Hand-over from my visit to a rehabilitation centre that fits people who have lost the right hand below the elbow.

They want a motorized prosthetic hand, adult size, complete up to the stump. About 30 a year, each made for one named wearer and fitted by the centre's own technician.

**What the wearer must be able to do**
- Hold odd shapes securely, and choose between a fingertip pinch and a full fist without using the other hand.
- Take things up to 70 mm across, and carry a 0.6 kg bottle.
- Pinch with at least 12 N, and grip lightly or firmly at will.
- Close fully within 2 s.
- Keep the grip when power is cut, and still be able to free it with the other hand, with nothing extra to carry.
- Survive a 20 N tug on any one fingertip while the hand is closed.

**What it must fit**
- Hand no longer than 230 mm from the wrist and no broader than 100 mm.
- No more than 400 mm from the stump's end to the fingertips.
- Pattern stump: ends 90 mm below the elbow's condyles, 65 mm across over the muscles; elbow 76 mm across the condyles. The hand must hang on the arm without a harness.
- Commands come from the two forearm muscles that remain, picked up at the skin.
- The centre's belt battery: 12 V, 3 A at most, 5.5 x 2.1 mm plug. The drive is to be rated at 15 W.
- 900 g at most, without the battery.

**Use**
All day, indoors and out, but dry: no washing-up. The forearm should be soft to lean on.

We are a small precision workshop with mills, lathes and an assembly bench. Around us are the usual suppliers: foundries, sheet and laser shops, moulders, printing bureaus, spring makers, platers, heat treaters, gear cutters, leather workers and electronics assemblers.

The designer's answer:

## What the grip asks of the drive

A 0.6 kg bottle weighs 5.9 N. On the middle segment of one finger it acts at about 75 mm, counting the joint that follows: 0.44 N m. The tug is worse. In a closed hand the middle of a fingertip moves about 17 times as far as the rod that pulls it, so 20 N becomes 340 N in that rod.

Two grasps are asked for, not five independent fingers. What matters is that free fingers go on closing after one has met the object.

## One motor, and levers to share its pull

| Choice | Taken | Rejected | Why it loses |
|---|---|---|---|
| Motors | one for five digits | one per digit | five screws, thrust bearings and bridges, for a freedom nobody asked for |
| Sharing | balance bar and two rockers | rigid crossbar | it stops with the first finger that touches |
| | | springs alone | one finger stopped early needs 8 mm of give; at my rod spring's 51 N/mm that is over 400 N |
| Motor's place | wrist tube | palm | levers and frame fill 75 of the 100 to 109 mm between wrist and knuckles; the motor is 54 long |
| Holding | M6 x 1 screw | ball screw with brake | a brake adds mass, and draws current whenever the hand moves |

The carriage pulls the bar, the bar pulls two rockers, and each rocker pulls two finger rods. All arms are equal in pairs (21 mm and 10.5 mm), so the four fingers pull alike. The knuckles do not lie in line. I offset the rocker ends by ±2.5 mm and the bar ends by ±2 mm, so that the levers stand nearly square in the open hand.

## From motor to fingertip

| Stage | Value |
|---|---|
| Gear motor, 12 V, 15 W | 330 rpm, 0.35 N m |
| Carriage speed | 330 / 60 x 1 mm = 5.5 mm/s |
| Rated pull, 19 % efficiency | 0.35 x 2π / 0.001 x 0.19 = 420 N |
| At the current limit | 740 N; the coupling sees 0.62 of its 0.7 N m |
| Each finger rod, less 74 N for the thumb | (740 - 74) / 4 = 166 N |
| Knuckle in a pinch | 166 N x 6.5 mm = 1.08 N m |

At 52° of knuckle bend the pad moves about 110 mm per radian, because the outer joints follow. Less spring and friction, that leaves about 7.5 N a finger, or 15 N for two.

The screw runs in two angular contact bearings, back to back on a 1.5 mm shoulder. A ground spacer parts their inner rings. Without it the lock nut's 4 kN would pass through the balls: 0.46 x 4,000 = 1,840 N, against a rating of about 850 N. The tug loads every rod alike, so the screw sees 4 x 340 = 1,360 N. With up to 95 N of preload the balls bear 0.46 x 1,455 = 670 N, before any side load from the carriage. A tug at the very end of the tip makes it about 0.46 x 1,735 = 800 N, so that side load must be worked out before release.

## Fingers that curl by themselves

Crossed links carry the knuckle's bend to the two outer joints: 90° at the knuckle gives about 87° and 57°. Links hold the joints both ways, which a cord cannot. Steel bones run through the base and middle segments and carry the load from joint to joint; the shells give the form, and the base shell also seats the opening spring.

Each rod pulls through a spring that yields from 62 N and is stopped by a sleeve after 0.8 mm. The seats only pull, so a finger knocked shut slides its rod through. A 4.1 N/mm spring in each base segment opens the finger. Its steep rate also keeps one finger from running ahead.

## A thumb that comes early or late

In a fist the thumb must arrive after the fingers; in a pinch, before them. Its rod has 5.6 mm of lost motion behind the carriage. A 4 mm bolt, thrown by a small solenoid while the hand is open, fills all but the last of it. The thumb's stroke is 7 mm x (sin 22° + sin 16°) = 4.55 mm, and its spring can give 4.6 mm. In a pinch a pawl drops in before the rod's head, so the frame carries the load. The returning carriage lifts it out.

Six pressure pads choose the grasp: a touch on a digit calls a pinch, one on the palm a fist.

## Pieces at thirty hands a year

No hard tooling for metal pays at this number. Castings take the free forms and are machined only at their seats and holes. Flat levers are laser-cut, and their pivot holes are finished in a jig.

| Pieces | Material | Process |
|---|---|---|
| Palm, back cover, thumb, middle and tip shells, tip knuckles | aluminium A356 | investment cast; soluble cores for palm, thumb and tip knuckles |
| Base shells, other knuckles, collar, motor bell, release wheel, tube, bulkhead | 6061-T6 | turned or bored, some also milled |
| Guide post | 6061-T6 | sawn from square bar |
| Bones, links, rockers, bar, pawl | spring steel 301, 1.5 and 2.5 mm | laser-cut, reamed |
| Frame plate | 7075-T6, 3 mm | laser-cut |
| Switch nut plates | stainless 304, 2 mm | laser-cut, tapped |
| Finger and thumb brackets, thumb guide | 7075-T6 | milled |
| Carriage nut; bushes | phosphor bronze | milled; turned |
| Rods, headed pins, sleeves, lead screw, spacer, latch bolt | 42CrMo4 | turned; spacer and bolt ground |
| Spring seats | 42CrMo4 | milled |
| Springs | spring steel | coiled |
| Stump socket, release guard | PA12 | sintered; each socket to its wearer |
| Forearm sleeve, two elbow covers | foam | moulded, the sleeve round a core |
| Boards | FR4 | etched |

Bought: gear motor, coupling, bearings, guide shaft, solenoid, switches, pads, electrodes, dowels and screws.

## Leads that must bend with the joints

Each fingertip lead is a 0.6 mm pair. It lies in one loose turn round each outer joint pin, runs through a brass conduit and passes behind the knuckle pin. The turns wind and unwind, so no slack is pinched in a crease. Two round boards sit behind the wrist. The motor takes at most 2.7 A and the latch 0.3 A while it runs.

## Building and opening it

Fingers are built outward from their brackets. Thumb, then frame, go into the palm, then the fingers and levers. The wrist follows, its screw turned into the carriage, then motor, tube, boards and socket. The elbow's foam is glued to the socket in two halves, one from each side: in one piece it would have to stretch over the swell at the condyles. The back cover goes on after both grasps have been tried, and comes off with four screws.

A guard snaps over a window in the wrist tube. Taken off, it is the handle of a 3 mm pin that turns the release wheel.

## Check against the brief

| Target | Verdict |
|---|---|
| Odd shapes held securely | free fingers go on closing round the object; the hold is to be tested |
| Pinch or fist, one-handed | met: pads and latch |
| 70 mm opening | met: about 78 mm from thumb end to palm pad |
| 0.6 kg bottle | met: 0.44 N m / 4.7 mm = 94 N in one rod with the hand open, the worst place, of 166 |
| 12 N pinch | about 15 N at the current limit, 7 N at rated pull; to be tested |
| Light and firm grip | met: carriage pull limited to 245 or 740 N |
| Close in 2 s | met: 8.2 / 5.5 = 1.5 s for the fist, the longer stroke |
| Grip kept without power | met: thread slope 0.06, below its friction of 0.1 or more, greased steel on bronze |
| Freed by hand | about 8 N on the guard, estimated; to be tested |
| 20 N tug | 340 N in the rod, about 410 N at the very end of the tip; to be tested, once rod and bearings are worked out for it |
| Hand 230 x 100 mm | met: 207 x 88 |
| 400 mm from stump to fingertips | met: 157 + 207 = 364 |
| Pattern stump, no harness | sizes met: 65 mm between the electrodes, 77 across the condyles; hold and comfort to be tested |
| Muscle commands | two skin electrodes; to be tested on wearers |
| 12 V, 3 A, 15 W, plug | 12 V, 15 W and the 5.5 x 2.1 mm plug met; in a firm pinch the motor draws 2.7 A and the logic 0.03 A. The latch's 0.3 A is chopped, so its 9.6 ohm coil takes only 0.3² x 9.6 / 12 = 0.07 A from the battery. That makes 2.8 A of the 3; the bridge's limit has a tolerance, so the battery's current is to be measured |
| 900 g | missed: palm 132, fingers 212, thumb 40, levers 188, drive 208, wrist 94, boards 25, socket, sleeve and elbow covers 129 = 1,028 g. I see no cheap way to lose 128 g, so I ask the centre: can its wearers carry this, or must palm and levers be laid out anew for less weight? The model that follows has no such lighter layout, and it can't be released before the centre has answered |
| All-day use | not shown: wear of the nut, fatigue of springs and leads, and the motor's heat are to be worked out, then run on a bench |
| Dry use | met; joints and slots are open, so water gets in |
| Soft forearm | met in part: 6.8 mm of foam along the forearm, and 5 to 8 mm over the socket's last 80 mm, which would otherwise lie bare and hard round the elbow. This cover adds about 11 g, and has to be tried for the spring of the wings. The wrist tube is bare for about 50 mm behind the wrist, and underneath a 32 mm wide slit in the foam reaches to 98 mm: the sleeve must grow forward, but leave the release guard free, and the slit must shrink to a hole for the battery lead, unless the centre answers that nobody leans there |
| Fitted by the centre's technician | three screws free the socket, to plug the electrodes and set their gain; to be tried there |
| 30 a year | no hard tooling for metal; our hours for each hand are still to be worked out |

Weak spots: there is no slip clutch, and I estimate that links and levers yield from about 50 N at a fingertip; the pull rods may yield sooner, at their pin holes, whose section I must still work out before release. In a fist only a spring holds the thumb: at most about 74 N x 7 mm = 0.5 N m, so 7 N or less at its end turns it open. The stop that it then meets must be worked out for the 20 N tug. The solenoid cannot be relied on in mid-stroke, so the controller throws it only with the hand open.

design.py (build123d, millimetres) builds the pieces and their assembly, and ends with product, the parts list, where each made piece names the folder of its shop programs. Its other words: bodies: what moves as one, the first standing still; joins: how the copies of a body hold; joints: a tree, each at 0 in the pose drawn; loops: pins that close a linkage; couples: gears, screws, belts and cables; followers: pushed along until they touch; springs: their two ends; cables: drawn only; order: each copy with the way it comes from, and how far; show: about six seconds of the product at work; stands: false if it is held, hung or bolted down; mounted: what a wall, door or bench holds; yearly: how many are made in a year; spec: the ratings, loads, sizes and flows of such a product; turn: leaves its place by turning; drives: what moves each axis; tools: tool points with their payload. Part 1 of 4:

FILE: design.py
import cmath
import math
from collections import namedtuple
from functools import cache

from build123d import *


# Hand coordinates: origin on the forearm's axis at the wrist seam, +X to the elbow, the palm faces -Y, the thumb side is +Z.
AXIS_HEIGHT = 45.5
X, Y, Z = Vector(1, 0, 0), Vector(0, 1, 0), Vector(0, 0, 1)
PRESS, RUN, PLAY = 0.02, 0.05, 0.1  # interference of a pressed pin, clearance of a running one, side play
MILL_CORNER = 1.5  # what a 3 mm end mill leaves
SCREW, SCREW_CLEAR, SCREW_WELL = 2.5, 2.7, 5  # M2.5 socket screws, ISO 4762
PITCH = {2: 0.4, 2.5: 0.45, 3: 0.5, 4: 0.7, 6: 1}
LEAD_IN, PIN_SHOULDER = 0.4, 0.5  # a countersink is so much wider than its hole, a journal than its pressed end

# Fingers. A segment's own X runs from its joint toward the tip, its Y to the palm side.
Finger = namedtuple("Finger", "x y z length bend most")
FINGERS = {"index": Finger(-104, 5, 30, 51, 78, 86), "middle": Finger(-109, 5, 9, 51, 81, 86),
           "ring": Finger(-105, 5, -12, 51, 87, 90), "little": Finger(-100, 2, -33, 38, 85, 90)}
REST_BEND, FULL_BEND = 4, 90  # the limit switch ends the opening 0.3 mm short of the stops; index and middle finger end earlier, on the thumb's root
MIDDLE_LENGTH = 24
Knuckle = namedtuple("Knuckle", "ball spigot length floor pivot cross")  # radii, spigot length, slot floor, pivot pin, cross pin's place
BASE = Knuckle(9.3, 7.5, 14, -3.4, 3, (8, -5.1))
MIDDLE = Knuckle(8, 6.6, 15.2, -2.4, 2, (13, -4.2))
TIP = Knuckle(7, 5.7, 10, -2.5, 2, (7, 0))
BALL_GAP, SEAT_GAP = 0.3, 0.05
LINK_PIN, PIN_WELL, WELL_DEPTH, SPOT_D = 2, 3, 0.4, 2.5
LINK_T, BONE_T, LINK_SLIT = 1.5, 2.5, 1.8
BONE_IN, BONE_OUT = LINK_SLIT / 2, LINK_SLIT / 2 + BONE_T
DRIVE_Z = BONE_OUT + 0.15  # near face of the drive link
DRIVE_SLIT, DRIVE_FLOOR = BONE_OUT + LINK_SLIT, 0
BRACKET_T, BUSH_RUN = 4.5, 0.03  # the tongue and bush on which a finger hangs
BRACKET_OUT = BONE_IN + BRACKET_T
OPENING_SPRING, THROAT = (14.4, 1.2), (12.6, 8.5)  # outside diameter and wire; the throat in a base shell on which it seats, and how far before the middle joint
LINK_CROSS, CROSS_PILOT, CROSS_BACK = (1.5, 14), (1.2, 11.4), 20  # the spring's seat on the base link, its pilot, and how far before the link's end
LINK_BELLY, LEAD_LANE, SAW_R = 5, 1.4, 20  # a base link's width against buckling; the lane in a knuckle for the lead's turn round the pin; the saw that cuts it
CONDUIT, CONDUIT_AT = (1.6, 0.35), (9, -3.8)  # the square tube that guides the lead through a base segment: size and wall, x and z of its mouth
CRANK = (6.5, 45)  # radius and angle of the pin that the drive link pulls
BASE_ANCHOR, MIDDLE_PIN = (4.3, 125), (4.7, 240)  # the crossed link that bends the middle joint
MIDDLE_ANCHOR, TIP_PIN = (3, 105), (4.3, 240)  # the crossed link that bends the end joint
DRIVE_LINK, LINK_EYE, TIP_EYE, LINK_WAIST, CRANK_EYE, TONGUE = 17, 1.85, 1.7, 2.4, 2.1, 2.2
MIDDLE_MITRE, TIP_MITRE, PIN_NOTCH = 46, 30, 2.3
NOTCH_LENGTH, NOTCH_SPAN, NOTCH_CORNER = 7.5, (-BRACKET_OUT - 0.3, DRIVE_SLIT + 0.2), 1.6
# Rows of a shell: place along it, depth to the back, depth to the palm side, half width.
BASE_ROWS = [(0, 9.3, 9.3, 9.3), (0.25, 9.3, 11, 9.3), (0.5, 9.3, 11.8, 9.3), (0.75, 9.3, 11.1, 9.3), (1, 9.3, 9.3, 9.3)]
MIDDLE_ROWS = [(0, 8, 8, 8), (0.5, 8.2, 8.7, 8.2), (1, 8.4, 8.4, 8.4)]
TIP_ROWS = [(0, 7, 7, 7), (4, 7, 7.2, 7.2), (8, 6.9, 7.2, 7.4), (12, 6.4, 7, 7.4), (16, 5.6, 6.2, 7.2), (19.5, 4.5, 4.6, 6.4), (22, 3.2, 2.6, 5), (23, 2.3, 1.3, 3.8), (23.4, 1.8, 0.7, 2.9)]
BASE_VENTS = [(0.5, 12, 1.6), (0.55, 36, 1.8)]  # share of the length, angle toward the palm side and diameter of the two small holes in a base shell
PAD_D, PAD_T, PAD_STEM, PLUG_STEM = 8, 1.3, (2, 2.5), (4.5, 2.5)  # touch pads, and the rubber stem round a fingertip pad's tags; the wider stem fills a hole that passes a JST SH plug
TIP_PAD, PAD_LEAN, TIP_ROOM = (15, 5.5), 13, (3.6, 18)  # a pad's seat in a fingertip, its lean toward the tip, the room behind it

# Palm. Rows: x, palm side, back, little-finger edge, thumb edge, fullness. Mounds: from, to, radius, blend.
WRIST_R, WALL = 25.5, 1.5
PALM_ROWS = [(0, -WRIST_R, WRIST_R, -WRIST_R, WRIST_R, 2), (-15, -25.5, 23.5, -30.5, 31, 2.1), (-30, -24.5, 22, -36.5, 36.5, 2.35), (-45, -21, 21.5, -41, 40.5, 2.7), (-60, -15, 21, -43.5, 42, 3),
             (-75, -10.5, 19, -45, 41.5, 3.3), (-90, -10.5, 17, -45.5, 41, 3.5), (-105, -9, 16, -45, 41, 3.5), (-120, -6, 14, -43, 39.5, 3.5)]
THUMB_CENTRE, THUMB_BALL, THUMB_GAP = (-53, -23, 17), 20.5, 0.6
MOUNDS = [(THUMB_CENTRE, THUMB_CENTRE, THUMB_BALL + 1.9, 13), ((-91, -7, 28), (-86, -8, -30), 5, 7), ((-34, -10, -15), (-60, -6, -26), 10.5, 9),
          *(((f.x - 6, f.y, f.z), (f.x + 10, f.y, 0.95 * f.z), 11, 3) for f in FINGERS.values())]
PALM_LENGTH, SECTION_STEP, FAN = 112, 4, (0.6, -72, 22)
KNUCKLE_LINE = [(-107, 50), (-108, 32), (-110, 9), (-107, -12), (-103.4, -33), (-103, -52)]
THUMB_RIM = [(-74, -31, 15), (-71.8, -33.8, 7.5), (-65.8, -36.8, 3.3), (-57.4, -39.4, 1.6), (-47.6, -39.3, 1.5), (-39.3, -36.1, 5.4), (-34.7, -32.6, 13), (-35, -33, 22), (-40, -33, 31), (-48, -31, 37),
             (-56, -28, 39), (-63, -25, 38), (-68, -23, 35), (-71, -24, 31), (-74, -28, 23)]
THUMB_RIM_WAY = (-0.15, -0.9, 0.35)
SOCKET_GAP, SOCKET_LEAN, FRONT_WALL, WINDOW_Y, WINDOW_Z = 0.4, 7, 13, (-6.5, 8.5), (-5.8, 6.4)
PALM_SCREWS = [(-60, -23), (-29, -17), (-43, -11), (-39, -25)]  # into the frame plate; the last two also hold the thumb guide
PALM_VENTS, VENT_D = [((-72.2, -14.9, 33.5), (0.7, 0.3, -0.65)), ((-78.5, -14, 19.5), (0.4, 0.9, 0)), ((-41.5, -21.5, -30), (-0.35, 0.9, 0.25))], 2.4
PALM_PAD, PALM_PAD_SIZE = (-89.5, -11.8, -3), (9, 3.5)  # on the ridge under the knuckles, where a grasped thing bears
BOSS_D, SCREW_LENGTH = 8, 10
COVER_LINE, COVER_SPLIT, COVER_GAP = [(-88, 50), (-94, 30), (-97.5, 10), (-93.2, -18), (-89.5, -33), (-84, -52)], (9, 0.13), 0.4  # the back cover's front edge, and its side seams y = a + b z
COVER_END, COVER_LUG, COVER_SEAT = -9.6, 6, 1.5
COVER_SCREWS = [(-91.8, 12, 19.5), (-87.8, 12, -22.5), (-13.6, 17, 9), (-13.6, 17, -9)]

# Thumb. Rows: x, y, half thickness, half width, lean toward the fingers.
THUMB_TILT, THUMB_OPEN, THUMB_SHUT = 10, 22, 16
THUMB_ROWS = [(-53.6, -38.5, 13.7, 13.3, 2), (-54.8, -42.5, 12.2, 12, 10), (-57.3, -47.2, 10.8, 11, 21), (-61.2, -52.4, 9.7, 10.2, 31), (-66.3, -58.2, 9.3, 10, 37), (-72, -64.2, 9.7, 10.4, 44),
              (-78.2, -69.5, 9.5, 10.7, 53), (-85, -73.7, 8.4, 10.7, 60), (-92, -77.4, 7.2, 10.4, 62), (-97.8, -80.6, 5.9, 9.8, 62), (-101, -82.6, 4.4, 8.4, 62), (-102.6, -83.7, 2.6, 5.8, 62), (-103.1, -84.1, 1, 2.6, 62)]
THUMB_WALL, THUMB_FLAT, THUMB_ROOF, THUMB_FORK, THUMB_CRANK, THUMB_SHAFT, CRANK_STAND = 1.6, -13.2, 11, (-9, 11), 7, 4, 2.7
NAIL_AT, NAIL_LEAN, NAIL_TWIST, NAIL_SIZE, NAIL_DEPTH = (-96.8, -80), 62, 22, (12, 13), 0.4
THUMB_PAD, THUMB_PAD_SIZE = (-101.2, -82.7), (8, 16, 2.2)  # the pad is the thumb's end, where index and middle finger meet it
THUMB_STEM, THUMB_SCREWS = 9, (17.5, 26)

# Lever train in the palm, sized with the hand open
FRAME_TOP, FRAME_T = -2.3, 3
FRAME_BOTTOM = FRAME_TOP - FRAME_T
ROD_Y, ROD_Z, ROD_D, ROD_TAIL, THUMB_TAIL, SEAT_X = 1, 2.3, 4, 2.5, 3, 20
SHANK_X, SHANK_Z, SHANK_SCREW = 12.5, (-BRACKET_OUT, -BONE_IN), (16.5, -3.15)
KEY_Z, KEY_BACK, KEY_SLOT = -2.4, 2.2, 3.6  # the frame's dowel that keeps a bracket straight: its place from the bracket's rear face, and the depth of its slot
SEAT_SIZE, SEAT_PIN, STUD_ROOT = (6, 6.4, 6.4), 3, 0.2
# An overtravel spring: its coil, its fitted length, the give after which its sleeve stops it, the sleeve's flange and tube, the washer behind it.
Overtravel = namedtuple("Overtravel", "d wire length give flange tube washer")
FINGER_SPRING = Overtravel(6.5, 1.3, 10.5, 0.8, (6.4, 1), 3.75, (2.7, 6, 0.5))
THUMB_SPRING = Overtravel(8.5, 1.2, 14.5, 4.6, (9, 1.5), 5.4, (3.2, 9, 0.8))
ROD_SHOULDER = SEAT_X + SEAT_SIZE[0]
ROD_SPRING = (ROD_SHOULDER + FINGER_SPRING.flange[1], ROD_SHOULDER + FINGER_SPRING.flange[1] + FINGER_SPRING.length)
ROD_LENGTH = ROD_SPRING[1] + 3.3
ROCKER_Y, BAR_Y, LEVER_PIN, LEVER_GAP = 4.5, 6.2, 4, 0.3
ROCKER_ARM, ROCKER_SKEW, BAR_ARM, BAR_SKEW, BAR_Z = 10.5, 2.5, 21, 2, 0.8
BAR_THREAD, BAR_JOURNAL, BAR_PILOT, BAR_HEAD, BAR_SLOT = (4, 5.6), 5.5, 2.2, (8, 1.4), (0.8, 0.7)
ROCKER_EYES, BAR_EYES = (4.8, 4.6), (6, 3.8)  # radii at the pivot and at the ends
ROCKER_REACH = 14.3  # the forks' tips swing past the carriage's arm
NUT_X, NUT_Z, NUT_BOTTOM, EAR_END, SADDLE_Y, LUG_T, ARM_BOSS = (-47.5, -32.3), (-4.6, 5), -4.6, -19.5, 8, 3, (4.5, 7.5, 10)  # the boss: before the bar's pivot, and where its back begins and ends to rise
LUG_BOTTOM, LUG_GUSSET, LUG_RIB = -21.8, (-42, -7.2), (5, -6.8)
GUIDE_Y, GUIDE_D, GUIDE_LENGTH, POST_X, POST_Z = 12.5, 4, 90, (-86, -78), (-4.6, 3.4)
THUMB_ROD, THUMB_GUIDE_X, GUIDE_FOOT = (-13, 0), (-42, -35.8), 3.5
ROD_HEAD, ROD_NECK, PIN_R, RETURN_WASHER = (10, 2.5), 4.8, 2.5, (4.3, 9, 0.8)  # the head of the crank pin stands between the rod's head and a washer
PAWL_AT, PAWL_PIN, PAWL_HUB, PAWL_CHEEK = (-38.9, -19.2), 3, 3, -4.6
PAWL_HOOK, PAWL_PLAY, HEAD_DISH, PAWL_LIFT = 1.4, 0.3, 10, 4.8  # how deep it catches, how freely it drops in, the dish that draws it in, how far the carriage turns it out
PAWL_TAIL, CAM_HOLE = (9.8, -0.7, -1.5, 2), (4, -18.5)  # the tail's length, its underside at the hub and at the heel, and its ramp; diameter and height of the hole in the lug that lifts it
PAWL_SPRING, PAWL_POST, GUIDE_POST_Y, POST_LENGTH, PAWL_SPRING_Z = (2.7, 0.3), (-6.3, -1.4), -10, 6, -4.25
LATCH_D, LATCH_STROKE, LATCH_GAP, LATCH_WALL, LATCH_WEB = 4, 1.7, 0.4, (5, 7.3, 10), 4.8  # the gap: between bolt and collar, drawn back or put out; half the web under the bolt's guide
SOLENOID_SIZE, PLUNGER_D, BOLT_SOCKET = (10, 12), 2, 3
CRADLE_R, CRADLE_HEIGHT, CRADLE_OPENS, CRADLE_LIP = 6, 2, 140, 0.5  # the solenoid's cradle opens toward the thumb's root, and reaches so far past its middle
SWITCH_SIZE, SWITCH_HOLES, SWITCH_BUTTON, SWITCH_WASHER = (12.8, 5.8, 6.5), (6.5, 5), 2, (2.2, 5, 1)  # Omron D2F
NUT_PLATE_T = 2  # the solenoid passes under the switch's nut plate and screws
BUTTON_FREE, BUTTON_TRIP, BUTTON_RELEASE, BUTTON_NOSE = 0.95, 0.5, 0.6, 0.7  # how far its button stands out; the button's radius
SWITCH_SETTING, CAM_ANGLE, CAM_DEPTH, COAST = 0.6, 30, 1.3, 0.1  # each switch can be set so far each way; the braked carriage runs so far past it
PAD_BOARD_AT, PAD_BOARD_SIZE, PAD_BOARD_HOLES = (-35, 22.5), (30.5, 12), [(-12.7, 3), (4.4, 3)]  # under the back cover
PAD_PLUGS = {"little": (-7.2, 2.8, 0), "ring": (-1.2, 2.8, 0), "harness": (11, 2.8, 0), **{name: (6 * k - 11.8, -2.8, 180) for k, name in enumerate(("middle", "index", "thumb", "palm"))}}
FRAME_OUTLINE = [(-90.7, 30.5), (-90.7, 23.6), (-88.2, 23), (-88.2, 16), (-95.7, 14), (-95.7, 2.5), (-88, 0), (-88, -6), (-91.7, -8), (-91.7, -18.4), (-84.2, -19), (-84.2, -26), (-86.7, -27), (-86.7, -38.9),
                 (-83.5, -38.7), (-78, -37.5), (-67.5, -38.8), (-64, -33.5), (-50, -33.5), (-35, -28.5), (-20.5, -15), (-20.5, -5.2), (-50, -5.2), (-50, 5.6), (-20.5, 5.6), (-20.5, 21), (-46, 26), (-49, 29),
                 (-55, 33), (-72, 33), (-77, 30.5)]
FRAME_WINDOWS = [((-73, -22), (14, 8)), ((-70, 19.5), (23, 8)), ((-49.5, -22), (9, 11))]  # middle and size

# Wrist and forearm. Angles run about the forearm from the palm side toward the thumb side.
COLLAR_WIDTH, SEAM = 3, 0.5
REGISTER_R, REGISTER_DEPTH, WRIST_RING, PLATE_END, TUBE_SEAT = 22, 2.5, 8, 11, 22.5
WRIST_CIRCLE, WRIST_SCREWS, CABLE_CIRCLE, CABLE_WAYS, CABLE_D = 19, (60, 180, 300), 18.3, (90, 270), 5.5
LIGHTENING = [(8, 15.5, (-28, 5, 38, 122, 212)), (5, 13.8, (70, 250, 294))]  # diameter, circle and angles of the holes
BEARING_SIZE, BEARING_X = (6, 19, 6), (-2.5, 5)  # two 726C, back to back
SPACER_D, SPACER_CHAMFER = 9, 0.3  # between their inner rings
LEAD_D, LEAD_X, STUB_D = 6, (-48, -11, 10.5, 19.5, 28), 4  # M6 x 1: tip, end of its thread, lock nut's thread, stub, end
BELL_R, BELL_FLANGE, BELL_WALL, MOTOR_X, MOTOR_SIZE, MOTOR_HOLES = (13.5, 15), 2, 2.5, 44, (25, 54), 17
COUPLING_X, COUPLING_SIZE = 20.5, (14, 20)
WHEEL_D, WHEEL_WIDTH, WHEEL_SCREW_X = 26, 10.5, 3  # the release wheel on the coupling's front hub
TOMMY, TOMMY_HOLES, TOMMY_AT = (3, 32), (12, 7.5, 4.2), (28, 20.2)  # the pin; number, place and depth of the wheel's holes; where it stands in the guard
GUARD_X, GUARD_WIDTH, GUARD_T, GUARD_RIB, GUARD_ARM, GUARD_BARB = (9.3, 40.5), 25, 1.2, 3.1, (21, 29.5, 32, 17.3, 20.6), (3.5, 0.5)
BELL_WINDOW, TUBE_WINDOW, WINDOW_CORNER = (16.5, 39.5, 9), (14, 38, 22), 6  # on the back, for a finger: from, to, and the floor's height or the width
TUBE_OUTSIDE = [(COLLAR_WIDTH, 25.2), (65, 22), (104, 22)]
TUBE_INSIDE = [(COLLAR_WIDTH, TUBE_SEAT), (19, TUBE_SEAT), (62, 20.6), (104, 20.6)]
SLOT_X, SLOT_WIDTH, SLOT_CORNER, SLOT_TURN = (10.5, 88), 10, 1.6, 8
GROMMET_X, GROMMET_D, BATTERY_LEAD = 69, 6, 2.6
TUBE_SCREWS, TUBE_SCREW_X = (143, 233, 315), (7, 97)  # unevenly spaced, so that the slots fall in place
BULKHEAD_R, BULKHEAD_T, BULKHEAD_PLUG, BULKHEAD_BORE, FLANGE_BORE = 27.5, 7.5, 12, 17.6, 19.4
BULKHEAD_RIM, DRUM_LENGTH, DRUM_WALL, BULKHEAD_WAYS = (28.5, 1), 11, 1.2, (0, 60, 85, 110, 175, 200, 247, 292, 337)  # the socket stops on the rim and bears on the drum
PLUG_WAYS = (4, 51, 98, 188, 274)  # lightening holes round the bulkhead's plug
BOARD_R, BOARD_T, BOARD_CIRCLE, BOARD_SCREWS, STUD, STANDOFFS, PLUG_ROOM = 25.5, 1.6, 22.3, (30, 150, 270), 5.5, (18, 6), 16
CONTROL_PLUGS = {"battery": (-9.5, -16.5, 0), "motor": (20, -1, 90), "amplifier": (0, 17, 180), "pads": (-10.5, 17, 180), "latch": (-20, -5, 270), "open": (-20, 2.5, 270),
                 "closed": (9.5, -17.5, 0)}  # x, y and turn on the board
AMPLIFIER_PLUGS = {"control": (0, 17, 180), "flexor": (-19.5, 0, 270), "extensor": (19.5, 0, 90)}
SOCKET_HEIGHT = {"ACH": 1.4, "SH": 4.2, "PH": 6, "XH": 7}  # JST
SLEEVE_ROWS, SLEEVE_END = [(30, 39), (72, 35.6), (108, 38.4), (150, 43.2), (212, 45.45)], 205  # ends of tangent arcs
SLEEVE_WALL, SLEEVE_MOUTH, SLEEVE_SLANT, SLEEVE_SLIT = 6.8, 49.5, (0.12, -0.3), (32, 98)
SOCKET_WALL, SOCKET_FLOOR, ELECTRODE_X, ELECTRODE_R, ELECTRODE_SIZE = 1.8, 2, 188, 36.7, (26, 16, 4)
SOCKET_RING, SOCKET_SCREWS, SOCKET_SCREW_R = (100.5, 123), (135, 225, 315), 31.2  # the ring that is screwed to the bulkhead
RING_RIBS, RING_FACE, SCREW_BOSS = (16, 2), 1.8, (10, 9)  # number and width of the ribs by which it bears on the drum; its wall behind the rim; length and width of a screw's boss
LEAD_WINDOW, LEAD_GROOVE = (6, 10), 2.4  # an electrode's plug passes the window; its lead lies in the groove, under the sleeve
ELBOW_ROWS = [(230, 39.8), (252, 40.4), (264, 38.6), (276, 34), (286, 35.6)]  # x and radius: over the condyles, in above them, flared at the end
ELBOW_TRIM = [(226, 45), (232, 26), (250, 19), (276, 17), (285, 0), (276, -18), (258, -26), (246, -34), (242, -45)]  # x and z of the brim: low in the elbow's crease, a wing on each side
ELBOW_FOAM = [(SLEEVE_END + PLAY, 45.4), (255, 45.4), (285.5, 40.1)]  # x and radius of the outside of the elbow's foam, which goes on from the sleeve


# ---- Linkage geometry

def polar(radius, angle):
    point = cmath.rect(radius, math.radians(angle))
    return point.real, point.imag


def around(x, radius, angle):
    """A point on a circle about the forearm's axis."""
    a, b = polar(radius, angle)
    return Vector(x, -a, b)


def link_length(length, anchor, pin):
    return abs(length + complex(*polar(*pin)) - complex(*polar(*anchor)))


def next_bend(length, anchor, pin, bend):
    """The bend that a crossed link gives the joint at the far end of a segment."""
    reach = complex(*polar(anchor[0], anchor[1] - bend)) - length
    swing = math.acos((pin[0] ** 2 + abs(reach) ** 2 - link_length(length, anchor, pin) ** 2) / (2 * pin[0] * abs(reach)))
    return (math.degrees(cmath.phase(reach) + swing) - pin[1] + 180) % 360 - 180


def bends(finger, bend):
    second = next_bend(finger.length, BASE_ANCHOR, MIDDLE_PIN, bend)
    return bend, second, next_bend(MIDDLE_LENGTH, MIDDLE_ANCHOR, TIP_PIN, second)


def rod_reach(finger, bend):
    """How far behind the knuckle the pin of the pull rod stands."""
    a, b = polar(CRANK[0], CRANK[1] + bend)
    return -a + math.sqrt(DRIVE_LINK ** 2 - (ROD_Y - finger.y + b) ** 2)


def levers(angles):
    """For four knuckle bends: x of the balance bar's pivot, its tilt, and (x, z, tilt) of each rocker."""
    pins = [complex(f.x + rod_reach(f, a) + SEAT_X + SEAT_SIZE[0] / 2, f.z + ROD_Z) for f, a in zip(FINGERS.values(), angles)]
    ends, tilt, rockers = [complex(-BAR_SKEW, BAR_ARM), complex(BAR_SKEW, -BAR_ARM)], 0, []
    for _ in range(30):
        rockers = []
        for end, outer, inner, side in ((ends[0], pins[0], pins[1], 1), (ends[1], pins[3], pins[2], -1)):
            turn = cmath.phase(outer - inner) - side * math.acos(2 * ROCKER_SKEW / abs(outer - inner))
            z, middle = BAR_Z + (end * cmath.rect(1, tilt)).imag, (outer + inner) / 2
            rockers.append((middle.real - (z - middle.imag) * math.tan(turn), z, math.degrees(turn)))
        tilt = cmath.phase(complex(rockers[0][0] - rockers[1][0], rockers[0][1] - rockers[1][1]) / (ends[0] - ends[1]))
    return (rockers[0][0] + rockers[1][0]) / 2, math.degrees(tilt), rockers


BAR_X = levers([REST_BEND] * 4)[0]
BAR_NOW, BAR_TILT, ROCKERS = levers([f.bend for f in FINGERS.values()])
TRAVEL = BAR_NOW - BAR_X  # of the carriage, from the open hand to the fist
THUMB_TRAVEL = [THUMB_CRANK * math.sin(math.radians(a)) for a in (-THUMB_OPEN, THUMB_SHUT)]
LATCH_X = NUT_X[1] + TRAVEL + THUMB_TRAVEL[0] - LATCH_GAP - LATCH_D / 2  # the bolt fills the thumb's lost motion
THUMB_SHOULDER = NUT_X[1] + TRAVEL - THUMB_CENTRE[0]
THUMB_ROD_SPRING = (THUMB_SHOULDER + THUMB_SPRING.flange[1], THUMB_SHOULDER + THUMB_SPRING.flange[1] + THUMB_SPRING.length)
THUMB_ROD_LENGTH = THUMB_ROD_SPRING[1] + 3
NECK_END = PIN_R + PLAY
RETURN_SEAT = NECK_END + RETURN_WASHER[2]
RETURN_LENGTH = THUMB_GUIDE_X[0] - THUMB_CENTRE[0] - RETURN_SEAT
THUMB_PLANE = Plane(THUMB_CENTRE, x_dir=X, z_dir=Z.rotate(Axis.X, THUMB_TILT))
TUBE_END = TUBE_OUTSIDE[-1][0]
BOARD_X = [TUBE_END + BULKHEAD_T + STANDOFFS[0], TUBE_END + BULKHEAD_T + STANDOFFS[0] + BOARD_T + STANDOFFS[1]]
FLOOR_X = BOARD_X[1] + BOARD_T + PLUG_ROOM
SOCKET_SCREW_X = TUBE_END + BULKHEAD_T - 2.6


# ---- Features that many pieces share

Bore = namedtuple("Bore", "at way d depth kind sink", defaults=("drill", 0))  # kind: drill, ream, tap or flat; sink: a countersink's diameter


def rod(at, way, d, length):
    return Solid.make_cylinder(d / 2, length, Plane(at, z_dir=way))


def block(xs, ys, zs):
    return Solid.make_box(xs[1] - xs[0], ys[1] - ys[0], zs[1] - zs[0], Plane((xs[0], ys[0], zs[0])))


def drill(bores):
    """Cuts holes; a tapped one is drilled three and a half pitches deeper than its thread."""
    tools = []
    for b in bores:
        at, way = Vector(b.at), Vector(b.way).normalized()
        tools.append(rod(at, way, b.d, b.depth))
        if b.kind == "tap":
            tools.append(rod(at, way, b.d - PITCH[b.d], b.depth + 3.5 * PITCH[b.d]))
        if b.sink:
            tools.append(Solid.make_cone(b.sink / 2 + 1, b.d / 2 - 0.2, (b.sink - b.d) / 2 + 1.2, Plane(at - way, z_dir=way)))
    add(tools, mode=Mode.SUBTRACT)


def web(*eyes):
    """In a sketch: eyes (x, y, radius), each joined to the next by its tangents."""
    for (x0, y0, r0), (x1, y1, r1) in zip(eyes, eyes[1:]):
        way = math.degrees(math.atan2(y1 - y0, x1 - x0))
        spread = math.degrees(math.acos((r0 - r1) / math.hypot(x1 - x0, y1 - y0)))
        corner = lambda x, y, r, side: Vector(x, y) + Vector(polar(r, way + side * spread))
        a, b, c, d = corner(x0, y0, r0, -1), corner(x1, y1, r1, -1), corner(x1, y1, r1, 1), corner(x0, y0, r0, 1)
        add(Face(Wire([Edge.make_line(a, b), Edge.make_three_point_arc(b, Vector(x1, y1) + Vector(polar(r1, way)), c), Edge.make_line(c, d),
                       Edge.make_three_point_arc(d, Vector(x0, y0) - Vector(polar(r0, way)), a)])))


def spun(profile, axis=Axis.X):
    """A turned body from (place along the axis, radius) corners."""
    points = [(s, r, 0) if axis == Axis.X else (r, 0, s) for s, r in profile]
    return Solid.revolve(Face(Wire.make_polygon(points)), 360, axis)


def loop(points):
    return Wire([Edge.make_spline(points, periodic=True, parameters=list(range(len(points) + 1)))])


def oval(plane, a, b, full=2):
    """A section with half axes a and b; full: 2 an ellipse, more a squarer one."""
    ways = [polar(1, 22.5 * k) for k in range(16)]
    return loop([plane.from_local_coords((a * c / (q := (abs(c) ** full + abs(s) ** full) ** (1 / full)), b * s / q)) for c, s in ways])


def through(rows, x):
    """The values of a smooth table at x."""
    k = max(i for i in range(len(rows) - 1) if i == 0 or (x - rows[i][0]) * (rows[1][0] - rows[0][0]) >= 0)
    step = rows[k + 1][0] - rows[k][0]
    t = (x - rows[k][0]) / step
    near = [(rows[max(i - 1, 0)], rows[min(i + 1, len(rows) - 1)]) for i in (k, k + 1)]
    slopes = [[(q - p) / (b[0] - a[0]) * step for p, q in zip(a, b)] for a, b in near]
    return [(1 + 2 * t) * (1 - t) ** 2 * a + t * (1 - t) ** 2 * p + t * t * (3 - 2 * t) * b + t * t * (t - 1) * q for a, b, p, q in zip(rows[k], rows[k + 1], *slopes)][1:]


# ---- Fingers

def limb(rows, length=1, grow=0):
    return Solid.make_loft([oval(Plane((s * length, (palm - back) / 2, 0), x_dir=Y, z_dir=X), (palm + back) / 2 + grow, half + grow) for s, back, palm, half in rows])


def mitre(x, angle):
    """The wedge that a joint's crease takes from the palm side of a shell; a negative angle leans toward the root."""
    a, b = polar(20, 90 - angle)
    return Solid.extrude(Face(Wire.make_polygon([(x, 0, -12), (x + a, b, -12), (x - math.copysign(3, angle), 20, -12), (x - math.copysign(3, angle), 0, -12)])), Z * 24)


def pin_notch(x):
    return rod((x, 0, -12), Z, PIN_NOTCH, 24)


def cross_hole(knuckle):
    return Bore((*knuckle.cross, 10), -Z, LINK_PIN - PRESS, 20, "ream")


def shell_holes(knuckle):
    return [cross_hole(knuckle)._replace(d=LINK_PIN + RUN)]


def pin_wells(knuckle):
    return [rod((*knuckle.cross, side * (knuckle.spigot - WELL_DEPTH)), Z * side, PIN_WELL, 20) for side in (1, -1)]


def seat_bore(knuckle, depth):
    return Bore((-0.5, 0, 0), X, 2 * knuckle.spigot + SEAT_GAP, depth + 0.5, "ream")


def ball_socket(x, knuckle):
    return Solid.make_sphere(knuckle.ball + BALL_GAP, Plane((x, 0, 0), x_dir=Y, z_dir=X))


def base_vents(length):
    return [Bore(X * share * length + Z.rotate(Axis.X, -a) * 11, -Z.rotate(Axis.X, -a), d, 5) for share, a, d in BASE_VENTS]


def base_shell(length):
    """Its notch clears the bracket, the crank and the links when the finger is bent; the opening spring seats on the step in its bore."""
    with BuildPart() as shell:
        add(limb(BASE_ROWS, length))
        add([mitre(length, -MIDDLE_MITRE), ball_socket(length, MIDDLE), pin_notch(length), *pin_wells(BASE)], mode=Mode.SUBTRACT)
        with BuildSketch(Plane.XZ):
            with Locations((0, sum(NOTCH_SPAN) / 2)):
                RectangleRounded(2 * NOTCH_LENGTH, NOTCH_SPAN[1] - NOTCH_SPAN[0], NOTCH_CORNER)
        extrude(amount=-13, mode=Mode.SUBTRACT)
        drill([seat_bore(BASE, length - THROAT[1]), Bore((0, 0, 0), X, THROAT[0], length), *shell_holes(BASE), *base_vents(length)])
    return shell.part


def make_finger_base_shell():
    return base_shell(FINGERS["index"].length)


def make_little_finger_base_shell():
    return base_shell(FINGERS["little"].length)


def middle_shell_blank():
    with BuildPart() as shell:
        add(limb(MIDDLE_ROWS, MIDDLE_LENGTH))
        add([mitre(0, MIDDLE_MITRE), mitre(MIDDLE_LENGTH, -TIP_MITRE)], mode=Mode.SUBTRACT)
    return shell.part


def make_finger_middle_shell():
    with BuildPart() as shell:
        add(middle_shell_blank())
        add([ball_socket(MIDDLE_LENGTH, TIP), pin_notch(MIDDLE_LENGTH), *pin_wells(MIDDLE)], mode=Mode.SUBTRACT)
        drill([seat_bore(MIDDLE, MIDDLE_LENGTH), *shell_holes(MIDDLE)])
    return shell.part


def tip_shell_blank():
    with BuildPart() as shell:
        add(limb(TIP_ROWS))
        add(mitre(0, TIP_MITRE), mode=Mode.SUBTRACT)
    return shell.part


def tip_room():
    return spun([(-1, 0), (-1, TIP.spigot + PLAY), (TIP.length + 0.3, TIP.spigot + PLAY), (TIP.length + 2, TIP_ROOM[0] + 1), (TIP_ROOM[1] - 1, TIP_ROOM[0]), (TIP_ROOM[1] + 1, 1.5), (TIP_ROOM[1] + 1, 0)])


TIP_PAD_PLANE = Plane((*TIP_PAD, 0), x_dir=Z, z_dir=Y.rotate(Axis.Z, -PAD_LEAN))
TIP_SHELL_HOLES = [*shell_holes(TIP), Bore(TIP_PAD_PLANE.origin, -TIP_PAD_PLANE.z_dir, PAD_STEM[0], 3)]


def pad_seat():
    return Solid.extrude(Face(Wire.make_circle(PAD_D / 2 + 0.25, TIP_PAD_PLANE)), Y * 4)


def make_finger_tip_shell():
    with BuildPart() as shell:
        add(tip_shell_blank())
        add([tip_room(), pad_seat()], mode=Mode.SUBTRACT)
        drill(TIP_SHELL_HOLES)
    return shell.part


def knuckle_blank(k):
    """Half a ball, and the spigot that its shell sits on."""
    with BuildPart() as blank:
        with BuildSketch():
            with BuildLine():
                RadiusArc((-k.ball, 0), (0, k.ball), k.ball)
                Polyline((0, k.ball), (0, k.spigot), (k.length - 0.4, k.spigot), (k.length, k.spigot - 0.4), (k.length, 0), (-k.ball, 0))
            make_face()
        revolve(axis=Axis.X)
    return blank.part


def pivot_hole(k):
    return Bore((0, 0, 10), -Z, k.pivot - PRESS, 20, "ream")


def spot_faces(k, *places):
    """x, y and height of the flats from which the drill starts on a knuckle's spigot or ball."""
    return [(x, y, math.sqrt(k.spigot ** 2 - (abs(y) + 1) ** 2 if x > 0 else k.ball ** 2 - (math.hypot(x, y) + 1) ** 2)) for x, y in places]


def spots(faces):
    return [rod(face, Z, SPOT_D, 8) for face in faces]


BASE_SPOTS, MIDDLE_SPOTS, TIP_SPOTS = spot_faces(BASE, BASE.cross), spot_faces(MIDDLE, MIDDLE.cross, polar(*MIDDLE_PIN)), spot_faces(TIP, polar(*TIP_PIN))
BASE_KNUCKLE_HOLES = [pivot_hole(BASE), cross_hole(BASE)]
MIDDLE_KNUCKLE_HOLES = [pivot_hole(MIDDLE), cross_hole(MIDDLE), Bore((*polar(*MIDDLE_PIN), 10), -Z, LINK_PIN - PRESS, 20, "ream")]
TIP_KNUCKLE_HOLES = [pivot_hole(TIP), cross_hole(TIP), Bore((*polar(*TIP_PIN), 7), -Z, LINK_PIN - PRESS, 7.6, "ream")]
BASE_SLOT, MIDDLE_SLOT, SLIT_END = (-BRACKET_OUT - 0.25, BONE_OUT), (-BONE_OUT, BONE_OUT + PLAY), -0.2


def make_base_knuckle():
    with BuildPart() as knuckle:
        add(knuckle_blank(BASE))
        add([block((-20, 20), (BASE.floor, 12), BASE_SLOT), block((-20, 20), (DRIVE_FLOOR, 12), (0, DRIVE_SLIT)), *spots(BASE_SPOTS)], mode=Mode.SUBTRACT)
        drill(BASE_KNUCKLE_HOLES)
    return knuckle.part


MIDDLE_LANE, TIP_LANE, LANE_END = (-BONE_OUT - LEAD_LANE, -BONE_OUT), (BONE_IN + PLAY, BONE_IN + PLAY + LEAD_LANE), 2


def make_middle_knuckle():
    """The lead's lane lies beside the bone, and runs out toward the palm side with the saw's curve."""
    with BuildPart() as knuckle:
        add(knuckle_blank(MIDDLE))
        with BuildSketch(Plane.XY.offset(MIDDLE_LANE[0])):
            with Locations((LANE_END - SAW_R, MIDDLE.floor + SAW_R)):
                SlotCenterToCenter(2 * SAW_R, 2 * SAW_R)
        extrude(amount=LINK_SLIT, mode=Mode.SUBTRACT)
        add([block((-20, 20), (MIDDLE.floor, 12), MIDDLE_SLOT), block((-20, SLIT_END), (-12, 0), (-BONE_IN, BONE_IN)), *spots(MIDDLE_SPOTS)], mode=Mode.SUBTRACT)
        drill(MIDDLE_KNUCKLE_HOLES)
    return knuckle.part


def tip_pocket():
    """Room for the tongue, the link and the lead's turn round the pin; it leaves the back of the ball whole."""
    with BuildPart() as pocket:
        with BuildSketch(Plane.XY.offset(-BONE_OUT - 0.2)):
            web((-9, 0, -TIP.floor), (0, 0, -TIP.floor), (0, 9, -TIP.floor))
            Rectangle(9, 9, align=(Align.MAX, Align.MIN))
        extrude(amount=BONE_T + 0.4)
        with BuildSketch(Plane.XY.offset(-BONE_IN - 0.1)):
            web((-9, -0.8, 1.8), (*polar(*TIP_PIN), TIP_EYE + 0.25), (-3, -0.8, 1.7), (-4.1, 5, 1.5))
            Polygon((-9, -1), polar(*TIP_PIN), (-4.6, 3.4), (TIP.length + 1, 3.4), (TIP.length + 1, 9), (-9, 9), align=None)
        extrude(amount=LINK_SLIT + 0.2)
        with BuildSketch(Plane.XY.offset(TIP_LANE[0])):
            web((-9, 0, -TIP.floor), (0, 0, -TIP.floor), (5, 5.9, -TIP.floor))
            Polygon((-9, 0), (0, 0), (5, 3.4), (TIP.length + 1, 3.4), (TIP.length + 1, 9), (-9, 9), align=None)
        extrude(amount=LEAD_LANE)
    return pocket.part


def make_tip_knuckle():
    with BuildPart() as knuckle:
        add(knuckle_blank(TIP))
        add([tip_pocket(), *spots(TIP_SPOTS)], mode=Mode.SUBTRACT)
        drill(TIP_KNUCKLE_HOLES)
    return knuckle.part


def eye(x, y, d):
    return Bore((x, y, 3), -Z, d, 4, "ream")


def tight_eye(x, y, pin, top):
    """For a pin that is pressed in from the top face, until it is flush or stands on its shoulder."""
    return Bore((x, y, top), -Z, pin - PRESS, top + 1, "ream", pin + LEAD_IN)


def base_bone_holes(length):
    x, y = polar(*MIDDLE_ANCHOR)
    return [tight_eye(0, 0, BASE.pivot, BONE_T), eye(length, 0, MIDDLE.pivot + RUN), *(tight_eye(*place, LINK_PIN, BONE_T) for place in (polar(*CRANK), (length + x, y)))]


def base_bone(length):
    """The steel spine of a base segment: crank at its root, tongue and link anchor at its end"""
    x, y = polar(*MIDDLE_ANCHOR)
    crown = math.sqrt(BASE.spigot ** 2 - BONE_OUT ** 2) - PLAY
    with BuildPart() as bone:
        with BuildSketch():
            web((0, 0, -BASE.floor), (BASE.length - 3, 0, -BASE.floor), (BASE.length + 6, 0, TONGUE), (length, 0, TONGUE), (length + x, y, LINK_EYE + 0.1))
            web((0.5, 0.5, 2.5), (*polar(*CRANK), CRANK_EYE), (BASE.length - 4, crown - 2.5, 2.5), (BASE.length + 2, 0, 2))
        extrude(amount=BONE_T)
        drill(base_bone_holes(length))
    return bone.part


def make_base_bone():
    return base_bone(FINGERS["index"].length)


def make_little_base_bone():
    return base_bone(FINGERS["little"].length)


MIDDLE_BONE_HOLES = [tight_eye(0, 0, MIDDLE.pivot, BONE_T), eye(MIDDLE_LENGTH, 0, TIP.pivot + RUN)]


def make_middle_bone():
    crown = math.sqrt(MIDDLE.spigot ** 2 - BONE_OUT ** 2) - PLAY
    with BuildPart() as bone:
        with BuildSketch():
            web((0, 0, -MIDDLE.floor), (MIDDLE.length - 3, 0, -MIDDLE.floor), (MIDDLE.length + 1, 0, TONGUE), (MIDDLE_LENGTH, 0, TONGUE))
            web((0.3, 1, 2), (6.5, crown - 3.6, 3.6), (MIDDLE.length - 2, 0.3, 1.8))
        extrude(amount=BONE_T)
        drill(MIDDLE_BONE_HOLES)
    return bone.part


def link_holes(length, journal=LINK_PIN):
    return [eye(0, 0, LINK_PIN + RUN), eye(length, 0, journal + RUN)]


def link(holes, middle=(), radius=LINK_EYE, waist=LINK_WAIST):
    """A flat link; middle: the eyes between its ends, the last of which bows it round a pin."""
    length, bow = holes[1].at[0], middle[-1][1] if middle else 0
    with BuildPart() as piece:
        with BuildSketch():
            web((0, 0, radius), (3, 0, waist / 2), *middle, (length - 2.5, bow / 3, waist / 2), (length, 0, radius))
        extrude(amount=LINK_T)
        drill(holes)
    return piece.part


BASE_LINK, LITTLE_LINK = (link_length(FINGERS[name].length, BASE_ANCHOR, MIDDLE_PIN) for name in ("index", "little"))
CROSS_SET = {BASE_LINK: (0.9, 7), LITTLE_LINK: (0, 8.5)}  # shift and turn that set the cross in the middle of the shell's bore, and square to it
TIP_LINK = link_length(MIDDLE_LENGTH, MIDDLE_ANCHOR, TIP_PIN)
DRIVE_LINK_HOLES = link_holes(DRIVE_LINK, LINK_PIN + PIN_SHOULDER)


def link_cross(length):
    aside, turn = CROSS_SET[length]
    return Pos(length - CROSS_BACK, aside) * Rot(0, 0, turn)


def base_link(length):
    """The opening spring lies round link and bone, and pushes on the link's cross: 12.5 N in the open hand, nearly twice what the finger's weight asks, and steeply more as it bends"""
    half = LINK_WAIST / 2
    with BuildPart() as piece:
        add(link(link_holes(length), [(10, 0, LINK_BELLY / 2), (length - 14, 0, LINK_BELLY / 2), (length - 5, -0.6, half)]))
        with BuildSketch():
            with Locations(link_cross(length)):
                Rectangle(*LINK_CROSS, align=(Align.MAX, Align.CENTER))
                Rectangle(*CROSS_PILOT, align=(Align.MIN, Align.CENTER))
        extrude(amount=LINK_T)
    return piece.part


def make_base_link():
    return base_link(BASE_LINK)


def make_little_base_link():
    return base_link(LITTLE_LINK)


def make_tip_link():
    return link(link_holes(TIP_LINK), [(TIP_LINK / 2, 1.4, LINK_WAIST / 2)], TIP_EYE)


def make_drive_link():
    return link(DRIVE_LINK_HOLES, radius=CRANK_EYE, waist=2.8)


def guide_span(finger):
    """The rod's guide ends the finger's travel both ways."""
    return rod_reach(finger, FULL_BEND) + CRANK_EYE, rod_reach(finger, 0) + SEAT_X


def bracket_holes(finger):
    x, y = polar(*BASE_ANCHOR)
    return [Bore((0, 0, -BONE_IN), -Z, BASE.pivot + 1, BRACKET_T + 1, "ream", BASE.pivot + 1 + LEAD_IN), Bore((-x, -y, -BONE_IN), -Z, LINK_PIN - PRESS, BRACKET_T + 1, "ream", LINK_PIN + LEAD_IN),
            Bore((guide_span(finger)[1], ROD_Y - finger.y, ROD_Z), -X, ROD_D, 9.5, "ream", ROD_D + LEAD_IN), Bore((SHANK_SCREW[0], FRAME_TOP - finger.y, SHANK_SCREW[1]), Y, SCREW, 8, "tap")]


KEY_SPAN = (KEY_Z - (LINK_PIN + RUN) / 2, KEY_Z + (LINK_PIN + RUN) / 2)


def bracket_blank(finger):
    x, y = polar(*BASE_ANCHOR)
    foot, top, guide = FRAME_TOP - finger.y, ROCKER_Y - LEVER_GAP - finger.y, guide_span(finger)
    neck = -BASE.floor - PLAY
    with BuildPart() as piece:
        with BuildSketch(Plane.XY.offset(-BRACKET_OUT)):
            web((-x, -y, CRANK_EYE), (0, 0, neck), (7, 0, neck), (SHANK_X + 2.5, (foot + top) / 2, (top - foot) / 2 - 0.6))
        extrude(amount=BRACKET_T)
        add(block((SHANK_X, guide[1]), (foot, top), SHANK_Z))
        add(block(guide, (foot, top), (SHANK_Z[1], ROD_Z + 3.2)))
    return piece.part


def bracket(finger):
    """Carries a finger: tongue for the knuckle, shank on the frame, guide for the pull rod"""
    rear = guide_span(finger)[1]
    with BuildPart() as piece:
        add(bracket_blank(finger))
        add(block((rear - KEY_SLOT, rear + 1), (-20, 20), KEY_SPAN), mode=Mode.SUBTRACT)
        drill(bracket_holes(finger))
    return piece.part


def make_knuckle_bracket():
    return bracket(FINGERS["index"])


def make_little_knuckle_bracket():
    return bracket(FINGERS["little"])


def turned(profile, axis=Axis.Z, bores=()):
    with BuildPart() as piece:
        add(spun(profile, axis))
        if bores:
            drill(bores)
    return piece.part


BUSH_R = ((BASE.pivot + BUSH_RUN) / 2, (BASE.pivot + 1 + PRESS) / 2)
KNUCKLE_BUSH = [(0, BUSH_R[0]), (0, BUSH_R[1] - 0.15), (0.15, BUSH_R[1]), (BRACKET_T, BUSH_R[1]), (BRACKET_T, BUSH_R[0])]


def make_knuckle_bush():
    return turned(KNUCKLE_BUSH)


ROD_R = (ROD_D - RUN) / 2


def tail(shoulder, end, d=ROD_TAIL):
    return [(shoulder, ROD_R), (shoulder, d / 2), (end - 0.3, d / 2), (end, d / 2 - 0.3), (end, 0)]


PULL_ROD = [(-2.2, 0), (-2.2, ROD_R - 0.3), (-1.9, ROD_R), *tail(ROD_SHOULDER, ROD_LENGTH)]
ROD_FLAT, ROD_FLAT_END = DRIVE_Z - PLAY - ROD_Z, 2.5
PULL_ROD_HOLES = [Bore((0, 0, ROD_FLAT), -Z, LINK_PIN - PRESS, 4, "ream")]


def make_pull_rod():
    with BuildPart() as piece:
        add(spun(PULL_ROD))
        add(block((-3, ROD_FLAT_END), (-3, 3), (ROD_FLAT, 3)), mode=Mode.SUBTRACT)
        drill(PULL_ROD_HOLES)
    return piece.part


def headed_pin(d, length, journal=0, head=(0.8, 0.7)):
    """The head's underside lies at z = 0, and the shank points down; its end is 0.02 to 0.03 tight in its hole, and stops on the journal's shoulder. head: overhang and height."""
    r = (d - PRESS + min(d / 100, 0.03)) / 2
    top = (d + PIN_SHOULDER) / 2 if journal else r
    return [(-length, 0), (-length, r - 0.3), (0.3 - length, r), *[(-journal, r), (-journal, top)] * bool(journal), (0, top), (0, top + head[0]), (head[1], top + head[0]), (head[1], 0)]


ROD_PIN, ROCKER_PIN = headed_pin(LINK_PIN, 4.5, LINK_T + 2 * PLAY, (0.5, 0.7)), headed_pin(LEVER_PIN, 4.2, BAR_Y - ROCKER_Y + RUN, (0.4, 0.7))
PAWL_PIVOT = headed_pin(PAWL_PIN, BONE_T / 2 + PLAY - PAWL_CHEEK, BONE_T + 2 * PLAY)
SPRING_POST, THUMB_CRANK_PIN = headed_pin(LINK_PIN, POST_LENGTH, head=(0.6, 0.7)), headed_pin(THUMB_SHAFT, 4, head=(PIN_R - THUMB_SHAFT / 2 - 0.01, CRANK_STAND))
BAR_SHOULDER, BAR_RELIEF = -BONE_T - 2 * PLAY - BAR_PILOT, (1.1, 3)
BAR_PIN = [(BAR_SHOULDER - BAR_THREAD[1], 0), (BAR_SHOULDER - BAR_THREAD[1], BAR_THREAD[0] / 2 - 0.45), (BAR_SHOULDER - BAR_THREAD[1] + 0.45, BAR_THREAD[0] / 2), (BAR_SHOULDER, BAR_THREAD[0] / 2),
           (BAR_SHOULDER, BAR_JOURNAL / 2), (0, BAR_JOURNAL / 2), (0, BAR_HEAD[0] / 2), (BAR_HEAD[1], BAR_HEAD[0] / 2), (BAR_HEAD[1], 0)]


def make_rod_pin():
    return turned(ROD_PIN)


def make_spring_post():
    return turned(SPRING_POST)


def make_rocker_pin():
    return turned(ROCKER_PIN)

def make_pawl_pin():
    return turned(PAWL_PIVOT)


def make_thumb_crank_pin():
    return turned(THUMB_CRANK_PIN)


def make_bar_pin():
    """A slotted shoulder screw, low enough to pass under the guide rod; its journal goes on into the carriage, so that the thread carries no shear"""
    with BuildPart() as pin:
        add(spun(BAR_PIN, Axis.Z))
        add(Pos(0, 0, BAR_SHOULDER - BAR_RELIEF[0]) * ring(BAR_RELIEF[1], BAR_JOURNAL, BAR_RELIEF[0]), mode=Mode.SUBTRACT)
        add(block((-5, 5), (-BAR_SLOT[0] / 2, BAR_SLOT[0] / 2), (BAR_HEAD[1] - BAR_SLOT[1], 2)), mode=Mode.SUBTRACT)
    return pin.part


def spring_sleeve(spring, tail_d):
    """Its flange lies on the rod's shoulder; its tube guides it, and meets the washer before the spring is overstressed. The countersink clears the shoulder's corner."""
    (d, floor), bore, tube = spring.flange, (tail_d + RUN) / 2, spring.tube / 2
    end = floor + spring.length - spring.give
    return [(end, bore), (end, tube), (floor, tube), (floor, d / 2), (0, d / 2), (0, bore + 0.25), (0.43, bore)]


SPRING_SLEEVE, THUMB_COLLAR = spring_sleeve(FINGER_SPRING, ROD_TAIL), spring_sleeve(THUMB_SPRING, THUMB_TAIL)


def make_spring_sleeve():
    return turned(SPRING_SLEEVE)


SEAT_HOLES = [Bore((-SEAT_SIZE[0] / 2, 0, 0), X, ROD_D, 7, "ream")]


def make_spring_seat():
    """Its stud stands in the rocker's fork. It only pulls: a finger that is pushed shut slides its rod through it"""
    with BuildPart() as seat:
        Box(*SEAT_SIZE)
        add(rod((0, 0, 0), Z, SEAT_PIN, ROCKER_Y + LINK_T - ROD_Y))
        fillet(seat.edges().filter_by(GeomType.CIRCLE).sort_by(Axis.Z)[0], STUD_ROOT)
        drill(SEAT_HOLES)
    return seat.part


def coil(d, wire, length):
    with BuildPart() as spring:
        with BuildSketch():
            Circle(d / 2)
            Circle(d / 2 - wire, mode=Mode.SUBTRACT)
        extrude(amount=length)
    return spring.part


def opening_room(finger, bend):
    """The length that is left to the opening spring, from the link's cross to the shell's throat."""
    anchor = complex(*polar(BASE_ANCHOR[0], BASE_ANCHOR[1] - bend))
    way = finger.length + complex(*polar(MIDDLE_PIN[0], MIDDLE_PIN[1] + bends(finger, bend)[1])) - anchor
    link = Pos(anchor.real, anchor.imag) * Rot(0, 0, math.degrees(cmath.phase(way))) * link_cross(link_length(finger.length, BASE_ANCHOR, MIDDLE_PIN))
    return finger.length - THROAT[1] - max((link * Pos(0, side * LINK_CROSS[1] / 2)).position.X for side in (1, -1))


RETURN_SPRING = (5.6, 0.6)  # outside diameter and wire
OPENING_LENGTH = min(opening_room(f, f.bend) for f in FINGERS.values())
PAWL_SPRING_LENGTH = GUIDE_POST_Y - PAWL_AT[1] - PAWL_POST[1] - LINK_PIN


def make_overtravel_spring():
    return coil(*FINGER_SPRING[:3])


def make_thumb_spring():
    return coil(*THUMB_SPRING[:3])


def make_return_spring():
    return coil(*RETURN_SPRING, RETURN_LENGTH)


def make_opening_spring():
    return coil(*OPENING_SPRING, OPENING_LENGTH)


def make_pawl_spring():
    return coil(*PAWL_SPRING, PAWL_SPRING_LENGTH)


# ---- Lever train. The flat pieces lie in their own XY plane, with their Y along the hand's Z.

ROCKER_HOLES = [eye(0, 0, LEVER_PIN + PIN_SHOULDER + PLAY)]


def make_rocker():
    with BuildPart() as rocker:
        with BuildSketch():
            web((ROCKER_SKEW, ROCKER_ARM, ROCKER_EYES[1]), (0, 0, ROCKER_EYES[0]), (-ROCKER_SKEW, -ROCKER_ARM, ROCKER_EYES[1]))
            Circle(ROCKER_REACH, mode=Mode.INTERSECT)
            with Locations((ROCKER_SKEW, ROCKER_ARM + 3), (-ROCKER_SKEW, -ROCKER_ARM - 3)):
                SlotCenterToCenter(9, SEAT_PIN + 0.2, rotation=90, mode=Mode.SUBTRACT)
        extrude(amount=LINK_T)
        drill(ROCKER_HOLES)
    return rocker.part


BAR_HOLES = [eye(0, 0, BAR_JOURNAL + PLAY), *(tight_eye(-side * BAR_SKEW, side * BAR_ARM, LEVER_PIN, BONE_T) for side in (1, -1))]


def make_balance_bar():
    with BuildPart() as bar:
        with BuildSketch():
            web((-BAR_SKEW, BAR_ARM, BAR_EYES[1]), (0, 0, BAR_EYES[0]), (BAR_SKEW, -BAR_ARM, BAR_EYES[1]))
        extrude(amount=BONE_T)
        drill(BAR_HOLES)
    return bar.part


def button_x(stand):
    """Where, with the hand open, a switch button that stands so far out of its case touches its ramp on the nut's rear edge."""
    slope = math.radians(CAM_ANGLE)
    return NUT_X[1] + PLAY - (CAM_DEPTH + PLAY - stand - BUTTON_NOSE * (1 / math.cos(slope) - 1)) / math.tan(slope)


SOLENOID_SEAT = Bore((LATCH_X, THUMB_ROD[0], LATCH_WALL[2] + CRADLE_HEIGHT), -Z, SOLENOID_SIZE[0] + RUN, CRADLE_HEIGHT, "flat")
BAR_SEAT = Bore((BAR_X, BAR_Y - PLAY, BAR_Z), -Y, BAR_JOURNAL + RUN, BAR_PILOT, "flat")
CARRIAGE_HOLES = [Bore((NUT_X[1] + MILL_CORNER, 0, 0), -X, LEAD_D, NUT_X[1] - NUT_X[0] + MILL_CORNER + 2.5, "tap"), Bore((NUT_X[0], GUIDE_Y, 0), X, GUIDE_D + RUN, EAR_END - NUT_X[0] + 1, "ream"),
                  Bore((NUT_X[1] - LUG_T, *THUMB_ROD), X, ROD_D + 0.4, LUG_T + 1), Bore((NUT_X[1] - LUG_T, CAM_HOLE[1], THUMB_ROD[1]), X, CAM_HOLE[0], LUG_T + 1),
                  Bore(Vector(BAR_SEAT.at) - Y * BAR_PILOT, -Y, BAR_THREAD[0], 8, "tap"), Bore((LATCH_X, THUMB_ROD[0], LATCH_WALL[2]), -Z, LATCH_D + RUN, LATCH_WALL[2] - LATCH_WALL[0] + 1.5, "ream")]
RAMP_Y = (-1.2, 2.4)  # the span of the two vees that form the ramps


def carriage_blank():
    high, over, foot, top, (toe, rise, heel) = GUIDE_Y + 3, LEAD_D / 2 + 0.5, FRAME_TOP + PLAY, BAR_Y - PLAY, ARM_BOSS
    front, rear, rib = NUT_X[1] - LUG_T, NUT_X[1], NUT_X[1] + LUG_RIB[0]
    corners = [(BAR_X - toe, foot), (BAR_X + heel, foot), (BAR_X + heel, over - 0.2), (NUT_X[0], over - 0.2), (NUT_X[0], NUT_BOTTOM), (LUG_GUSSET[0], NUT_BOTTOM), (front, LUG_GUSSET[1]), (front, LUG_BOTTOM),
               (rear, LUG_BOTTOM), (rear, LUG_RIB[1]), (rib, LUG_RIB[1]), (rib, -over), (rear, -over), (rear, over), (EAR_END, over), (EAR_END, high), (EAR_END - 5, high), (EAR_END - 5, SADDLE_Y),
               (NUT_X[0] + 5, SADDLE_Y), (NUT_X[0] + 5, high), (NUT_X[0], high), (NUT_X[0], SADDLE_Y), (BAR_X + heel, SADDLE_Y), (BAR_X + rise, top), (BAR_X - toe, top)]
    with BuildPart() as piece:
        with BuildSketch(Plane.XY.offset(NUT_Z[0])):
            Polygon(*corners, align=None)
            fillet([v for v in vertices() if min(math.dist((v.X, v.Y), corners[k]) for k in (2, 3, 6, 9, 12, 13, 17, 18, 21, 23)) < 0.01], MILL_CORNER)
        extrude(amount=NUT_Z[1] - NUT_Z[0])
        add(block((LATCH_X - LATCH_WEB, LATCH_X + LATCH_WEB), (THUMB_ROD[0], FRAME_BOTTOM - 0.3), LATCH_WALL[:2]))
        for low, height, flat_way, flat_at in ((LATCH_WALL[0], LATCH_WALL[2] - LATCH_WALL[0], 90, SOLENOID_SIZE[0] / 2 + PLAY), (LATCH_WALL[2], CRADLE_HEIGHT, CRADLE_OPENS, CRADLE_LIP)):
            with BuildSketch(Plane((LATCH_X, THUMB_ROD[0], low), x_dir=X.rotate(Axis.Z, flat_way), z_dir=Z)):
                Circle(CRADLE_R)
                with Locations((flat_at + CRADLE_R, 0)):
                    Rectangle(2 * CRADLE_R, 3 * CRADLE_R, mode=Mode.SUBTRACT)
            extrude(amount=height)
    return piece.part


def make_carriage_nut():
    """The nut of the lead screw, with the arm for the balance bar, whose foot slides on the frame, the lug for the thumb and its pawl, the guide for the latch's bolt, the cradle for its solenoid and the ramps for the switches"""
    with BuildPart() as piece:
        add(carriage_blank())
        x, (y0, y1), spread = NUT_X[1], RAMP_Y, (CAM_DEPTH + 0.2) / math.tan(math.radians(CAM_ANGLE))
        for z, side in zip(NUT_Z, (-1, 1)):
            floor, rim = z - side * CAM_DEPTH, z + side * 0.2
            add(Solid.extrude(Face(Wire.make_polygon([(x - spread, y0, rim), (x, y0, floor), (x + spread, y0, rim)])), Y * (y1 - y0)), mode=Mode.SUBTRACT)
            add([Solid.make_cone(0, spread, CAM_DEPTH + 0.2, Plane((x, y, floor), z_dir=Z * side)) for y in RAMP_Y], mode=Mode.SUBTRACT)
        drill([SOLENOID_SEAT, BAR_SEAT, *CARRIAGE_HOLES])
    return piece.part


BOLT_TIP = THUMB_ROD[1] + THUMB_SPRING.flange[0] / 2 + LATCH_GAP - LATCH_WALL[2]
LATCH_BOLT = [(BOLT_TIP, 0), (BOLT_TIP, LATCH_D / 2 - 0.2), (BOLT_TIP + 0.2, LATCH_D / 2), (-PLAY, LATCH_D / 2), (-PLAY, (PLUNGER_D + RUN) / 2), (-PLAY - BOLT_SOCKET, (PLUNGER_D + RUN) / 2), (-PLAY - BOLT_SOCKET, 0)]


def make_latch_bolt():
    """Hardened. It caps the solenoid's plunger and runs in the carriage, which takes all its side load"""
    return turned(LATCH_BOLT)


POST_SCREW = (sum(POST_X) / 2, sum(POST_Z) / 2)
